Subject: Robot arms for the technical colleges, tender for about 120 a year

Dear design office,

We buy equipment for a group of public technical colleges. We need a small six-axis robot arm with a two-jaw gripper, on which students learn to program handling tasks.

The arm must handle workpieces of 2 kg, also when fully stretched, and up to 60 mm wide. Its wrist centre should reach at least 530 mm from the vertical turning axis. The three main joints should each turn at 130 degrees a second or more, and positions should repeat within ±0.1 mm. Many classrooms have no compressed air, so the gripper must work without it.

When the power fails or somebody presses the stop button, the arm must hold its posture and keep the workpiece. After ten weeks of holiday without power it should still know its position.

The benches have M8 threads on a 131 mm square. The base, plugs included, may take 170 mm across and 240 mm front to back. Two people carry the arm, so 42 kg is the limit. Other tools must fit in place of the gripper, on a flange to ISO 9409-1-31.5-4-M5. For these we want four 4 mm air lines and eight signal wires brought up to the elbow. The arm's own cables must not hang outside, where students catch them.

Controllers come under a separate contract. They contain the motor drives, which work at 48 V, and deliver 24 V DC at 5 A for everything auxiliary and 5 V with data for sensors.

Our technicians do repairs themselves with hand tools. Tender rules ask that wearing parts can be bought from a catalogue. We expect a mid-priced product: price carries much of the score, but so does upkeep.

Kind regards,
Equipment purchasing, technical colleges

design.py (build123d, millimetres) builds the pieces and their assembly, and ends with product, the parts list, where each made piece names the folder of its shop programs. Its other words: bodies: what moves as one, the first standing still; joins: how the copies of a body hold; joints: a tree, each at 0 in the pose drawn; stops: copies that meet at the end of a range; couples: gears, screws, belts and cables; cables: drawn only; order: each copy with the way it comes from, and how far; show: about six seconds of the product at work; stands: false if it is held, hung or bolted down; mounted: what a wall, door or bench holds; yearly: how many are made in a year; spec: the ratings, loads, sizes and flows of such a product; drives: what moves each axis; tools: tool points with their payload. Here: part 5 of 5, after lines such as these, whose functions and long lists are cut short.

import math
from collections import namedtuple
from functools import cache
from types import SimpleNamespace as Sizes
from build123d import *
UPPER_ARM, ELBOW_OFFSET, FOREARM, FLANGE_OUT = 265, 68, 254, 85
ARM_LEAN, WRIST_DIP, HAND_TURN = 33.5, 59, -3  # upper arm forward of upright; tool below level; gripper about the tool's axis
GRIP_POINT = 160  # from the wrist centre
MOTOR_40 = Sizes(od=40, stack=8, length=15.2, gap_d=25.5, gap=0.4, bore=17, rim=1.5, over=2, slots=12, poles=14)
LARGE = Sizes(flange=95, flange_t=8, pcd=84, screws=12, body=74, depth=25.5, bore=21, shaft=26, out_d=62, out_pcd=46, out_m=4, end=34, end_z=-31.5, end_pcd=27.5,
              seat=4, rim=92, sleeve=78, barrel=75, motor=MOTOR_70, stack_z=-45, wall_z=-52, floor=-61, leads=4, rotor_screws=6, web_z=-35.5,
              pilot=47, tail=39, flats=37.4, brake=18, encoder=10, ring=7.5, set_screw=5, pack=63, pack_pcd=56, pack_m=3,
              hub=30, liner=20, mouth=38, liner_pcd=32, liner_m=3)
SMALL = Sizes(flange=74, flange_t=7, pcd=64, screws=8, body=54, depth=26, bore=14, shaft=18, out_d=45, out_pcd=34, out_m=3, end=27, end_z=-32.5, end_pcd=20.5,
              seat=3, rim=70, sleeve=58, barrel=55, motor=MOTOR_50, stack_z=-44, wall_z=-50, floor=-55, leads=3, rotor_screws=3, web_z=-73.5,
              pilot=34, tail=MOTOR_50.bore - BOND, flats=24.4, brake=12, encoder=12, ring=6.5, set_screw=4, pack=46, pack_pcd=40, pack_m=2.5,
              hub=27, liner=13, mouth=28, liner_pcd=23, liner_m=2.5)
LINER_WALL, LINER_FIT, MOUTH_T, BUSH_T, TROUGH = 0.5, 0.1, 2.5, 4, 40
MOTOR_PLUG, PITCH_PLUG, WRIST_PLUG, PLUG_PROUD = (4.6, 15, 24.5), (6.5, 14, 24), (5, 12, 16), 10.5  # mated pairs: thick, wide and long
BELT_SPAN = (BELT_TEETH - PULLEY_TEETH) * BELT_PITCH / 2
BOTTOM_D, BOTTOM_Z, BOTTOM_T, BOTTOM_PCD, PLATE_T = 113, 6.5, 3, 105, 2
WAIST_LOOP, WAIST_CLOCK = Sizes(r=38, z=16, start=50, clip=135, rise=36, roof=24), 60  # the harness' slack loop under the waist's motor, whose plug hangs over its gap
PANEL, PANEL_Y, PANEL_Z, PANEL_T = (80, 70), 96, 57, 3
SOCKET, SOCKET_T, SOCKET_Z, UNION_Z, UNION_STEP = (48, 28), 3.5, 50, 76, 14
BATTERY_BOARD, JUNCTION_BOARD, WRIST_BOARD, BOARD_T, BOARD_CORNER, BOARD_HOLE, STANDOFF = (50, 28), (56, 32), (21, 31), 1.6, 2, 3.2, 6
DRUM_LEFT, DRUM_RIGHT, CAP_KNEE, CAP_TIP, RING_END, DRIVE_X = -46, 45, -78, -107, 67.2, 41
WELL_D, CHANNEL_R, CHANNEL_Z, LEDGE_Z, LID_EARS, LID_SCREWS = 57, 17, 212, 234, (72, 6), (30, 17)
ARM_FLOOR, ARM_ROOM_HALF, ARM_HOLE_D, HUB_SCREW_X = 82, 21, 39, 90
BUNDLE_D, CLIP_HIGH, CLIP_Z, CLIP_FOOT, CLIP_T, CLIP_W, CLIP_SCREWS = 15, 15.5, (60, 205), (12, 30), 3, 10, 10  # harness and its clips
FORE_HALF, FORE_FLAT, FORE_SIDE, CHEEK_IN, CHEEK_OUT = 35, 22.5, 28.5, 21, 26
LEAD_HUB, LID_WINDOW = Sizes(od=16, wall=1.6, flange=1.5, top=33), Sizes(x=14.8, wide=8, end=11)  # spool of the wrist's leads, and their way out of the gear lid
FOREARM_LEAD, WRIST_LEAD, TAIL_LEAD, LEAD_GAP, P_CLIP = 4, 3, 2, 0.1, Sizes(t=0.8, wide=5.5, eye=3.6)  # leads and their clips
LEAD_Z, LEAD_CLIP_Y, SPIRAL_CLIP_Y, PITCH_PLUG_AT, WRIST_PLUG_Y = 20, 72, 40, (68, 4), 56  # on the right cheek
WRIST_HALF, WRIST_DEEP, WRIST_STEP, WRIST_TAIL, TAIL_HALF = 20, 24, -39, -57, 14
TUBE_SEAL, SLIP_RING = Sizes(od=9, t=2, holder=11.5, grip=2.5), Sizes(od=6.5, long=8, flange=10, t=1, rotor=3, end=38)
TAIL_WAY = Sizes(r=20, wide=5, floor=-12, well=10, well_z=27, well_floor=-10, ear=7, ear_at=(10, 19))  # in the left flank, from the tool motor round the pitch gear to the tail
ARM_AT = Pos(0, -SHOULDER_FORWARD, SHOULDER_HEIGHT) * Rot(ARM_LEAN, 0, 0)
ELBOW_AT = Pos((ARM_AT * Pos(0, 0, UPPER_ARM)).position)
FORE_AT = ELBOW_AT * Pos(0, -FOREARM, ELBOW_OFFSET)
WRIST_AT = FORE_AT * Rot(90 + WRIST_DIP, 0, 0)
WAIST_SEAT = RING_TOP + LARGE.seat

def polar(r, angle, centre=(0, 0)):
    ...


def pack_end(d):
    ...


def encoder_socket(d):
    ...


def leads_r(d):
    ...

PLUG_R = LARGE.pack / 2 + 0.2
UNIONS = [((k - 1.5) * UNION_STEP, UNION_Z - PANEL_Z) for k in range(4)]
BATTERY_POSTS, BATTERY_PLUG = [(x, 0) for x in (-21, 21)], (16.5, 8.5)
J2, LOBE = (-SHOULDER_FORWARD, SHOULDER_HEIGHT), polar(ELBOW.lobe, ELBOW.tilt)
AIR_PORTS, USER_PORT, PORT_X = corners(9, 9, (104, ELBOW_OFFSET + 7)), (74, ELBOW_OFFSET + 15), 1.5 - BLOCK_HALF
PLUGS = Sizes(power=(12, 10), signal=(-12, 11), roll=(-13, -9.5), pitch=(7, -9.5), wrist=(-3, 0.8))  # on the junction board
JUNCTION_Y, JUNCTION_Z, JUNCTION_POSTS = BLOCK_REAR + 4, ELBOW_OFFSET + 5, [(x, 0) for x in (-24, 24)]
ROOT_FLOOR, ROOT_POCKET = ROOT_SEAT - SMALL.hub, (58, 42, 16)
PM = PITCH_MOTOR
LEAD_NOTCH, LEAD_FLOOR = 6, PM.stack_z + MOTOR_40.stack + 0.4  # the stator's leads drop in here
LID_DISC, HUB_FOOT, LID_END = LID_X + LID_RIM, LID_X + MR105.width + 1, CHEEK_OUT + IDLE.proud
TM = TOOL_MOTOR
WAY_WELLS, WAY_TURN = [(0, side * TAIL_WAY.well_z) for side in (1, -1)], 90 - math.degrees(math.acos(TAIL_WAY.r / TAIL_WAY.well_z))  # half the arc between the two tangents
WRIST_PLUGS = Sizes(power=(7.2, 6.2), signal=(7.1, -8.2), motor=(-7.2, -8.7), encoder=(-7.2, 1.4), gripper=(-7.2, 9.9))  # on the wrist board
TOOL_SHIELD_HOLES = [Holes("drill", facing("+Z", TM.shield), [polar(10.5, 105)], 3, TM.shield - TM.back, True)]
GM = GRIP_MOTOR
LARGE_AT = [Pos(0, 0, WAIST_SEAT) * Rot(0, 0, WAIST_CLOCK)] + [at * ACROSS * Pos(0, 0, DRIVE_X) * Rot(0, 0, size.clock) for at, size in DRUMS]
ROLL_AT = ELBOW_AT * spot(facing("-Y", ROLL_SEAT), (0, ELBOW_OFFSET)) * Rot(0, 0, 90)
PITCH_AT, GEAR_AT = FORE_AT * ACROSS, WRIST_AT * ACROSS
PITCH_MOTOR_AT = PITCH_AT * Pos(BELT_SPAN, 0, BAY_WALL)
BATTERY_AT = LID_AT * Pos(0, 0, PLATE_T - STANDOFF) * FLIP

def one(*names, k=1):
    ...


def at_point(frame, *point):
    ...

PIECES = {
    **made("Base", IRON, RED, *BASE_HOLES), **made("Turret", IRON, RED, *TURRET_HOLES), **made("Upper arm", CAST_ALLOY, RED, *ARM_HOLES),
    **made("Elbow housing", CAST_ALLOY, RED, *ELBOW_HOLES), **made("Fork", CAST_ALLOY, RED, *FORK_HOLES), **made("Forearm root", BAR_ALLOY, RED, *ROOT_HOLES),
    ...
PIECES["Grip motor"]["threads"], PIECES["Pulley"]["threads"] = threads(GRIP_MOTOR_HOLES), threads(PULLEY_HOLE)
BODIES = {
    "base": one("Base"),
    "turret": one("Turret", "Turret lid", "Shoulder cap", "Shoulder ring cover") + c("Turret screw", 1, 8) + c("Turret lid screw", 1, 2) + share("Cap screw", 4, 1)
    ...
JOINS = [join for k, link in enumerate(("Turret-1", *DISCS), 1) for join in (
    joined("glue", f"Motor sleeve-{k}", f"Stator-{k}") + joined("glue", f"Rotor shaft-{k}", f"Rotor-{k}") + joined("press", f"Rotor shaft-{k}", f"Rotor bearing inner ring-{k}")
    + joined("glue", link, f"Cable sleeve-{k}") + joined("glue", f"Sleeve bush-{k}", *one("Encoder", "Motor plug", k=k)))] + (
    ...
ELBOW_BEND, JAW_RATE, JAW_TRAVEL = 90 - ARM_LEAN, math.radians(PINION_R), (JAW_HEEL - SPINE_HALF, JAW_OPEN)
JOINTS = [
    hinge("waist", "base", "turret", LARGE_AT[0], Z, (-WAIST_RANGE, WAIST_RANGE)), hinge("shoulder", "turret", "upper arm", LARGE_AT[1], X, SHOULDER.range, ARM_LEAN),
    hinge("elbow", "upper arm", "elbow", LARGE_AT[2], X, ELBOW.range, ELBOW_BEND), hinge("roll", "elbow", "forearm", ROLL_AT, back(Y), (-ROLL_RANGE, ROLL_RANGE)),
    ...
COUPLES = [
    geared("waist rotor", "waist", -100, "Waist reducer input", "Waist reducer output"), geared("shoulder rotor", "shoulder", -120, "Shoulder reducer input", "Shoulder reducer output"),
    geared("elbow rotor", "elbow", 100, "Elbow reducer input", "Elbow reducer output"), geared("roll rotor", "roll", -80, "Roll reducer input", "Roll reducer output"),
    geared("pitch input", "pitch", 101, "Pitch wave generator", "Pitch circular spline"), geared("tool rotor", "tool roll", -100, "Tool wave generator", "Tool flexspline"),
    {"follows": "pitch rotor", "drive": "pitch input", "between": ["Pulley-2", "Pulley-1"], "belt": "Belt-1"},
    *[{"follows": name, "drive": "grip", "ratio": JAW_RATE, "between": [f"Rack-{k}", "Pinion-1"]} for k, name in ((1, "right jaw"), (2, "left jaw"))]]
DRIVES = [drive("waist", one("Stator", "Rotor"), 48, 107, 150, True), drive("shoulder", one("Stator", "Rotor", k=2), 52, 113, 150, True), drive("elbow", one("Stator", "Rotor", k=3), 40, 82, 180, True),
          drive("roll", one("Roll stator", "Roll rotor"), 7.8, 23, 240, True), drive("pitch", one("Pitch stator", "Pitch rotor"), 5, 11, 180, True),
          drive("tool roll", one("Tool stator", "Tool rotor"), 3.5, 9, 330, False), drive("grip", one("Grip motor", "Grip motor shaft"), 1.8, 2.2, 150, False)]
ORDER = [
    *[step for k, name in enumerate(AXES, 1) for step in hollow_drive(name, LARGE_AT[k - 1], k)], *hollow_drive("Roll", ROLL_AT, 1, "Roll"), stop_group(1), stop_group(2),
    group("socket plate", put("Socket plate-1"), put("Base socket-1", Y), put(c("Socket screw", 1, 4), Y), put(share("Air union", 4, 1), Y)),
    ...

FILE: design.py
# ---------------------------------------------------------------- cables
def bent(radius, *corners):
    """Points and directions along straights with round corners; each corner is (body, point)."""
    bodies, points = [body for body, _ in corners], [Vector(p) for _, p in corners]
    ways = [(b - a).normalized() for a, b in zip(points, points[1:])]
    path = [(bodies[0], points[0], ways[0])]
    for body, p, before, after in zip(bodies[1:], points[1:], ways, ways[1:]):
        half = math.radians(before.get_angle(after)) / 2
        path += [(body, p - before * radius * math.tan(half), before), (body, p + (after - before).normalized() * radius * (1 / math.cos(half) - 1), (before + after).normalized()),
                 (body, p + after * radius * math.tan(half), after)] if half > 0.5 else [(body, p - before * radius * math.tan(half), before), (body, p + after * radius * math.tan(half), after)]
    return path + [(bodies[-1], points[-1], ways[-1])]


def beside(path, offset):
    """The same way for a neighbour in the bundle."""
    offset, last, out = Vector(offset), path[0][2], []
    for body, p, way in path:
        offset, last = offset - (last + way) * (offset.dot(way) / (1 + last.dot(way))), way
        out.append((body, p + offset, way))
    return out


def cable(d, *paths, finish="black rubber"):
    path = [entry for part in paths for entry in part]
    path = [entry for k, entry in enumerate(path) if k == 0 or (entry[1] - path[k - 1][1]).length > 0.2]
    return {"d": d, "finish": finish, "through": [[body, [round(v, 2) for v in p], [round(v, 3) for v in way]] for body, p, way in path]}


def within(body, frame, *points):
    return [(body, at_point(frame, *p)) for p in points]


def traced(bodies, at, count):
    """Points and directions along a curve, at(0) to at(1). Its second half moves with the second body."""
    return [(bodies[2 * k > count], Vector(at(k / count)), (Vector(at(k / count + 0.0005)) - Vector(at(k / count - 0.0005))).normalized()) for k in range(count + 1)]


def coil(bodies, place, radii, angles, levels, ease=lambda t: t):
    """A spiral; place turns (u, v, level) into a point of the product, and ease shapes its climb."""
    between = lambda ends, t: ends[0] + t * (ends[1] - ends[0])
    return traced(bodies, lambda t: place(*polar(between(radii, t), between(angles, t)), between(levels, ease(t))), math.ceil(abs(angles[1] - angles[0]) / 30))


def smooth(t):
    return (1 - math.cos(math.pi * t)) / 2


def about(frame, centre=(0, 0)):
    return lambda u, v, level: at_point(frame, u + centre[0], v + centre[1], level)


def backward(path):
    return [(body, p, -way) for body, p, way in path[::-1]]


def onward(path, radius, frame, *points):
    """Carries a path on through more corners on its last body."""
    return path[:-1] + bent(radius, path[-1][:2], *within(path[-1][0], frame, *points))


# Whatever twists is a bundle of loose, greased cores, fine-stranded and in ETFE, without a jacket: 1.5 across at 0.75 mm2, 1.1 at 0.34, 0.9 at 0.14 and 0.8 at 0.08.
# Only the data pair, 2 across, has a served screen. So each core twists by itself, and the lines open out into the room that the sleeves leave.
POWER_D, SIGNAL_D, HYBRID_D, AIR_D, ENCODER_D = 4.5, 3.5, 4.5, 4, 2.5
BUNDLE_BEND, BUNDLE_RING, LOOP_X, HYBRID_BEND = 24, 5.3, (-58, -85), 3 * HYBRID_D
SOCKET_Y, BOARD_Y, BUNDLE_X, BUNDLE_Z = PANEL_Y + PANEL_T - 9, JUNCTION_Y - BOARD_T, ARM_FLOOR + CLIP_HIGH, BOTTOM_Z + CLIP_HIGH
LOOP_TOP, CURL_R = WAIST_SEAT + pack_end(LARGE) - BUSH_T, WAIST_LOOP.r / 2
CURL = about(Pos(), polar(CURL_R, WAIST_LOOP.start))
CURL_FOOT = WAIST_LOOP.start + 180 - math.degrees(WAIST_LOOP.rise / CURL_R)


def descent(t):
    """From the waist's axis down a quarter ellipse that is wrapped round the curl."""
    along_curl, drop = 1 - math.cos(t * math.pi / 2), math.sin(t * math.pi / 2)
    return CURL(*polar(CURL_R, WAIST_LOOP.start + 180 - math.degrees(WAIST_LOOP.rise * along_curl / CURL_R)), LOOP_TOP - (LOOP_TOP - WAIST_LOOP.z) * drop)


# Under the waist the harness lies in a free loop, three quarters round. With it there are 450 between the ties, for 160 degrees each way: 355 a metre.
SLACK_LOOP = (traced(("base", "base"), descent, 5) + coil(("base", "base"), CURL, (CURL_R,) * 2, (CURL_FOOT, WAIST_LOOP.start), (WAIST_LOOP.z,) * 2)[1:]
              + coil(("base", "base"), about(Pos()), (WAIST_LOOP.r,) * 2, (WAIST_LOOP.start, WAIST_LOOP.clip - 360), (WAIST_LOOP.z, BUNDLE_Z), smooth)[1:])
TO_SOCKET = onward(SLACK_LOOP, BUNDLE_BEND, Pos(), (*polar(17, WAIST_LOOP.clip - 90, polar(WAIST_LOOP.r, WAIST_LOOP.clip)), BUNDLE_Z), (0, SOCKET_Y - 14, SOCKET_Z), (0, SOCKET_Y, SOCKET_Z))
BUNDLE = bent(BUNDLE_BEND, ("base", (0, 0, LOOP_TOP)), *within("turret", Pos(), (0, 0, CHANNEL_Z), (LOOP_X[0], 0, CHANNEL_Z), (LOOP_X[1], *J2)),
              *within("upper arm", ARM_AT, (BUNDLE_X, 0, 0), (BUNDLE_X, 0, UPPER_ARM)), *within("elbow", ELBOW_AT, (LOOP_X[1], 0, 0), (LOOP_X[0], *LOBE), (-30, *LOBE)))
# Eight lines lie round the trunk's power cores, 15 across in all; they fill 41 % of the sleeves' bore.
BUNDLE_ANGLES = Sizes(shoulder=-90, elbow=90, signal=-45, user=135, air=(-2, 43, 178, 223))


def in_bundle(angle):
    return beside(BUNDLE, (*polar(BUNDLE_RING, angle), 0))


def from_socket(angle, way=TO_SOCKET):
    """The same line from the base socket round the slack loop to the waist's axis."""
    return backward(beside(way, (*polar(BUNDLE_RING, angle), 0)))


def from_panel(x, z, y=SOCKET_Y):
    return [("base", Vector(x, y, z), Vector(0, -1, 0))]


def local(frame, path):
    """Where a path ends, in a frame."""
    return tuple((frame.inverse() * Pos(path[-1][1])).position)


def up_the_elbow(path, radius, x, *points):
    """From the end of the bundle up behind the roll drive."""
    _, y, z = local(ELBOW_AT, path)
    return onward(path, radius, ELBOW_AT, (x, y, z), *points)


def air_line(union, port, angle, rise):
    way = up_the_elbow(in_bundle(angle), 3 * AIR_D, rise[0], rise[:3], (rise[3], *port), (PORT_X + 11, *port))
    return cable(AIR_D, from_panel(UNIONS[union][0], UNION_Z, SOCKET_Y - 2), from_socket(angle, TO_SOCKET[:-4]), way, finish="blue plastic")


AIR_UNIONS, AIR_RISES = (2, 1, 0, 3), ((-3, 60, 46, -17), (17, 87, 50, 17), (-17, 84, 45, -17), (-10, 87, 45, -17))  # a corner on the way up, and x of the last


PLUG_MIDDLE, PLUG_END = PLUG_R + MOTOR_PLUG[0] / 2, pack_end(LARGE) - PLUG_PROUD


def hybrid(at, start, way, *corners, depth):
    """A joint's cable: phases and brake end in the motor's plug, and the encoder's wires branch off before the last bend to a socket of their own."""
    path = onward(way, HYBRID_BEND, at, *corners, (PLUG_MIDDLE, 0, PLUG_END - depth), (PLUG_MIDDLE, 0, PLUG_END))
    branch = onward(path[:-3], 3 * ENCODER_D, at, (encoder_socket(LARGE), 0, PLUG_END - depth + 2), (encoder_socket(LARGE), 0, pack_end(LARGE)))
    return [cable(HYBRID_D, start, path), cable(ENCODER_D, branch[len(path) - 4:])]


def winding(d):
    return leads_r(d), 0, d.stack_z - (d.motor.length - d.motor.stack) / 2


def tails(body, at):
    """From the stator along the brake, whose leads join them, to the motor's plug."""
    return cable(LARGE.leads, bent(0, *within(body, at, winding(LARGE), (leads_r(LARGE), 0, PLUG_END + MOTOR_PLUG[2]))), finish="orange plastic")


def from_plug(plug, y=BOARD_Y):
    return plug[0], y, JUNCTION_Z + plug[1]


def through_forearm(plug, side, *ends):
    """From the junction board through the roll drive, in a slack spiral through the root, over or under the pitch motor, and out on to the right cheek."""
    z, turn = side * (FOREARM_LEAD / 2 + 0.2), 90 * (1 - side)
    straight = bent(3 * FOREARM_LEAD, *within("elbow", ELBOW_AT, from_plug(plug), from_plug(plug, 120), (0, 102, ELBOW_OFFSET + z)), *within("forearm", FORE_AT, (0, ROOT_FLOOR + 2, z)))
    slack = coil(("forearm", "forearm"), lambda u, v, level: at_point(FORE_AT, u, level, v), (5, 10), (144 + turn, 364 + turn), (177.5, 152))
    return cable(FOREARM_LEAD, straight, slack, bent(3 * FOREARM_LEAD, *within("forearm", FORE_AT, (0, 126, side * 29), (0, 112, side * 29), (0, 97, side * LEAD_Z), (LEAD_X, 97, side * LEAD_Z), *ends)))


# The roll twists the forearm's two leads over 325, from the tie to the clips. That strains the screen of a data pair as 165 degrees a metre strain a cable of 6 mm.
# The wrist has two leads, laced together: five cores of 0.14 mm2 for the tool roll's phases and the gripper's 24 V, and five of 0.08 under a screen for the bus.
# The pitch winds 2.7 turns of them, 270 long, like a clock's spring under the right cover, from 2.2 to 2.8 turns where 2.05 to 3.05 have room. A slip ring takes the gripper's four wires through the tool roll.
SPIRAL_X, SPIRAL_R, SPOOL_R, WRIST_BEND, TAIL_BEND = LID_END + LEAD_GAP + WRIST_LEAD / 2, 23.2, (LEAD_HUB.od + WRIST_LEAD) / 2, 3 * WRIST_LEAD, 3 * TAIL_LEAD
SPIRAL_START, SPIRAL_END, BOARD_TOP = CHEEK_OUT + P_CLIP.t + WRIST_LEAD / 2, 3 * 360 - 90 + WRIST_DIP, WRIST_TAIL + STANDOFF + BOARD_T


def wrist_lead(side, plug, turn_in, corner):
    """From the wrist plug through the spiral, once round the spool, and out of the gear lid's window to the wrist board. side: 1 is the outer lead of the two."""
    shift = side * (WRIST_LEAD + LEAD_GAP) / 2
    x, z, low = SPIRAL_X + (WRIST_LEAD + LEAD_GAP) / 2 + shift, LEAD_Z - shift, LID_WINDOW.x + shift
    way_in = bent(WRIST_BEND, *within("forearm", FORE_AT, (SPIRAL_START, WRIST_PLUG_Y - WRIST_PLUG[2] / 2, z), (SPIRAL_START, 35, z), (x, 25, z), (x, 12, SPIRAL_R), (x, 0, SPIRAL_R)))
    turns = coil(("forearm", "wrist"), about(PITCH_AT), (SPIRAL_R, SPOOL_R), (90, SPIRAL_END), (x, x)) + coil(("wrist", "wrist"), about(GEAR_AT), (SPOOL_R,) * 2, (-180, 180), (x, low), smooth)
    return cable(WRIST_LEAD, way_in, onward(turns, WRIST_BEND, WRIST_AT, (low, -SPOOL_R, turn_in), corner, (*plug, BOARD_TOP + 6), (*plug, BOARD_TOP)))


def to_the_tail(r, x, plug, corner, start):
    """From the tool motor's room through the way in the left flank to the wrist board."""
    bow = coil(("wrist", "wrist"), about(GEAR_AT), (r, r), (180 - WAY_TURN, 180 + WAY_TURN), (x, x))
    well = r * TAIL_WAY.well_z / TAIL_WAY.r
    way_in = bent(TAIL_BEND, *within("wrist", WRIST_AT, *start, (x, 0, well)), bow[0][:2])
    return way_in + onward(bow, TAIL_BEND, WRIST_AT, (x, 0, -well), corner, (*plug, BOARD_TOP + 5), (*plug, BOARD_TOP))


WAIST_WAY = [("base", Vector(polar(PLUG_MIDDLE, WAIST_CLOCK)[0], 48, WAIST_SEAT + PLUG_END - HYBRID_BEND), Vector(0, -1, 0))]
SHOULDER_WAY, ELBOW_WAY = in_bundle(BUNDLE_ANGLES.shoulder)[:4], in_bundle(BUNDLE_ANGLES.elbow)
ELBOW_WAY = ELBOW_WAY[:[body for body, _, _ in ELBOW_WAY].index("elbow") + 1]
LEAD_X, PITCH_PLUG_ENDS = CHEEK_OUT + P_CLIP.t + FOREARM_LEAD / 2, [PITCH_PLUG_AT[0] + side * PITCH_PLUG[2] / 2 for side in (-1, 1)]
# Rails, all from the cabinet through the base socket, and all of safety extra-low voltage: 48 V motor phases, which the drives limit;
# 24 V 5 A, fused branch by branch: 0.5 A for each of the four brake outputs, 1 A for the gripper and 1.5 A for the user socket; 5 V, fused at 1 A, for the encoders.
# The cables' screens end on the socket's earthed shell, and the tapped hole on the rear box takes the bench's earth strap.
# Encoder backup: 3 V 0.06 mA from the battery board, to the base socket and on with the 5 V pair; a cell lasts a year without the controller.
# Waist, shoulder, elbow: servo drives 1 to 3 (7.2 A, 16 A peak, on the socket's 20 A poles and 0.75 mm2), brake outputs 1 to 3 (0.35 A) and the encoder bus;
# one hybrid cable each, to the motor's plug for phases and brake and to the encoder's socket.
# Roll, pitch, tool roll: servo drives 4 to 6 (3.4, 2.7 and 0.9 A; 5.6, 4.8 and 2.6 A peak; drive 5 is set to 24 V) by the trunk's power cable (10 x 0.34 mm2) to J1 of the junction board;
# brake output 4 (roll and pitch, 0.35 A), the encoder bus and the gripper's switched 24 V (0.6 A; its driver is in its motor, on the bus) by its signal cable (9 x 0.14 mm2) to J2.
# J3 takes the roll's own leads; J4 the lead to the pitch plug; J5 that to the wrist plug, for tool roll and gripper.
# The wrist's two leads go on from there to J1 and J2 of the wrist board, under the tail's lid. Its J3 takes the tool stator's phases, J4 the tool encoder,
# and J5 the slip ring, whose four turning wires end in the socket of the gripper's motor. No two plugs of a board are alike.
# User socket: a cable of its own (9 x 0.14 mm2) from the base socket.
# Leads are threaded with their contacts crimped on, and these are then pushed into the plugs. The wrist plug passes the idle trunnion's bore, so that the wrist's leads come off with the gear lid.
# The leads at the boards have 60 of slack, and the gripper's 80 in the flange's recess, so that a finger reaches their plugs; they are drawn taut
# The stop button on the cabinet has the drives slow the arm, and then drops the contactor of the 48 V rail, of the brake outputs and of the gripper's supply:
# five brakes close, the worm keeps the grip, and the tool roll, whose load lies on its axis, is stopped by its shorted windings.
CABLES = [
    *hybrid(LARGE_AT[0], from_panel(18, SOCKET_Z), WAIST_WAY, depth=HYBRID_BEND),
    *hybrid(LARGE_AT[1], from_socket(BUNDLE_ANGLES.shoulder), SHOULDER_WAY, (*local(LARGE_AT[1], SHOULDER_WAY)[:2], LOOP_X[0] - DRIVE_X), depth=27),
    *hybrid(LARGE_AT[2], from_socket(BUNDLE_ANGLES.elbow), ELBOW_WAY, (*local(LARGE_AT[2], ELBOW_WAY)[:2], PLUG_END - 19), depth=19),
    cable(POWER_D, backward(TO_SOCKET), up_the_elbow(BUNDLE, 3 * POWER_D, PLUGS.power[0] + 3, (PLUGS.power[0] + 3, 86, JUNCTION_Z + PLUGS.power[1]), from_plug(PLUGS.power))),
    cable(SIGNAL_D, from_socket(BUNDLE_ANGLES.signal), up_the_elbow(in_bundle(BUNDLE_ANGLES.signal), 3 * SIGNAL_D, PLUGS.signal[0], from_plug(PLUGS.signal, 94), from_plug(PLUGS.signal))),
    cable(SIGNAL_D, from_socket(BUNDLE_ANGLES.user), up_the_elbow(in_bundle(BUNDLE_ANGLES.user), 3 * SIGNAL_D, -15, (-15, *USER_PORT), (PORT_X + 12, *USER_PORT))),
    *[air_line(*line) for line in zip(AIR_UNIONS, AIR_PORTS, BUNDLE_ANGLES.air, AIR_RISES)],
    *[tails(body, at) for body, at in zip(("base", "turret", "elbow"), LARGE_AT)],
    cable(3, bent(10, *within("base", BATTERY_AT, (*BATTERY_PLUG, BOARD_T), (*BATTERY_PLUG, 25)), *within("base", Pos(), (-18, SOCKET_Y - 14, SOCKET_Z), (-18, SOCKET_Y, SOCKET_Z)))),
    cable(SMALL.leads, bent(9, *within("elbow", ROLL_AT, winding(SMALL), (leads_r(SMALL), 0, pack_end(SMALL) - 5)), *within("elbow", ELBOW_AT, from_plug(PLUGS.roll, 100), from_plug(PLUGS.roll))), finish="orange plastic"),
    cable(ENCODER_D, bent(9, *within("elbow", ROLL_AT, (encoder_socket(SMALL), 0, pack_end(SMALL)), (encoder_socket(SMALL), 0, pack_end(SMALL) - 12)),
                          *within("elbow", ELBOW_AT, from_plug(PLUGS.roll, 108), from_plug(PLUGS.roll)))),
    through_forearm(PLUGS.pitch, -1, (LEAD_X, 42, -LEAD_Z), (LEAD_X, 42, PITCH_PLUG_AT[1]), (LEAD_X, PITCH_PLUG_ENDS[0], PITCH_PLUG_AT[1])),
    cable(ENCODER_D, bent(3 * ENCODER_D, *within("forearm", FORE_AT, (LEAD_X, PITCH_PLUG_ENDS[1], 0), (LEAD_X, BELT_SPAN - PM.od / 2 - 2.5, 0)),
                          *within("forearm", PITCH_MOTOR_AT, (-PM.od / 2 - 2.5, 0, LEAD_FLOOR + 1.5), (-MOTOR_40.od / 2 + MOTOR_40.rim, 0, LEAD_FLOOR + 1.5))), finish="orange plastic"),
    cable(2, bent(0, *within("forearm", FORE_AT, (LEAD_X, PITCH_PLUG_ENDS[1], 6), (LEAD_X, *polar(PM.pack / 2, 166, (BELT_SPAN, 0)))))),
    through_forearm(PLUGS.wrist, 1, (LEAD_X, WRIST_PLUG_Y + WRIST_PLUG[2] / 2, LEAD_Z)),
    wrist_lead(-1, WRIST_PLUGS.power, -23, (9, -5, -29)), wrist_lead(1, WRIST_PLUGS.signal, -24, (9, -9, -32)),
    cable(TAIL_LEAD, to_the_tail(20, -16.4, WRIST_PLUGS.motor, (-8, 5, -30), [(*TOOL_SHIELD_HOLES[0].points[0], TM.stack_z - 2), (*TOOL_SHIELD_HOLES[0].points[0], 29)]), finish="orange plastic"),
    cable(TAIL_LEAD, to_the_tail(18.9, -14.4, WRIST_PLUGS.encoder, (-4, -1, -29), [(-1, 6.5, TM.tail), (-1, 6.5, 25.5)])),
    cable(TAIL_LEAD, to_the_tail(21.1, -14.4, WRIST_PLUGS.gripper, (-4, 1, -32), [(-SLIP_RING.od / 2, 0, 28.5)])),
    cable(TAIL_LEAD, bent(0, *within("hand", WRIST_AT, (0, 0, SLIP_RING.end), (0, 0, GM.seat - GM.high - GM.socket)))),
]

product = {
    "name": "Six-axis arm with parallel gripper",
    "yearly": 120,
    "pieces": PIECES, "bodies": BODIES, "joins": JOINS, "joints": JOINTS, "couples": COUPLES, "drives": DRIVES, "cables": CABLES, "order": ORDER,
    "stops": [{"joint": name, "at": end, "between": pair} for k, name in ((1, "right jaw"), (2, "left jaw")) for end, pair in zip(JAW_TRAVEL, (one("Jaw", "End plate", k=k), [f"Jaw pad-{k}", f"Jaw pad-{3 - k}"]))],
    "tools": [{"on": "Gripper frame-1", "at": at_point(WRIST_AT, 0, 0, GRIP_POINT), "payload_kg": 2}],
    "show": [{"move": {"waist": -35, "shoulder": 25, "elbow": 20, "pitch": -15, "grip": 150}, "seconds": 1.3}, {"move": {"grip": 300}, "seconds": 1},
             {"move": {"waist": 10, "shoulder": -25, "elbow": 5, "roll": 80, "pitch": -70}, "seconds": 1.2},
             {"move": {"waist": 60, "shoulder": 25, "elbow": 20, "roll": 0, "pitch": -15, "tool roll": 180}, "seconds": 1.3}, {"move": {"grip": 180}, "seconds": 0.8},
             {"move": {"waist": 0, "shoulder": 0, "elbow": 0, "pitch": 0, "tool roll": 0, "grip": 0}, "seconds": 1.2}],
    "stands": False, "mounted": ["Base-1"],
    "spec": {"grams": 37500, "volts": 48, "mates": [["Tool flange-1", "PCD 31.5"], ["Base-1", "holes 131"]]},
}
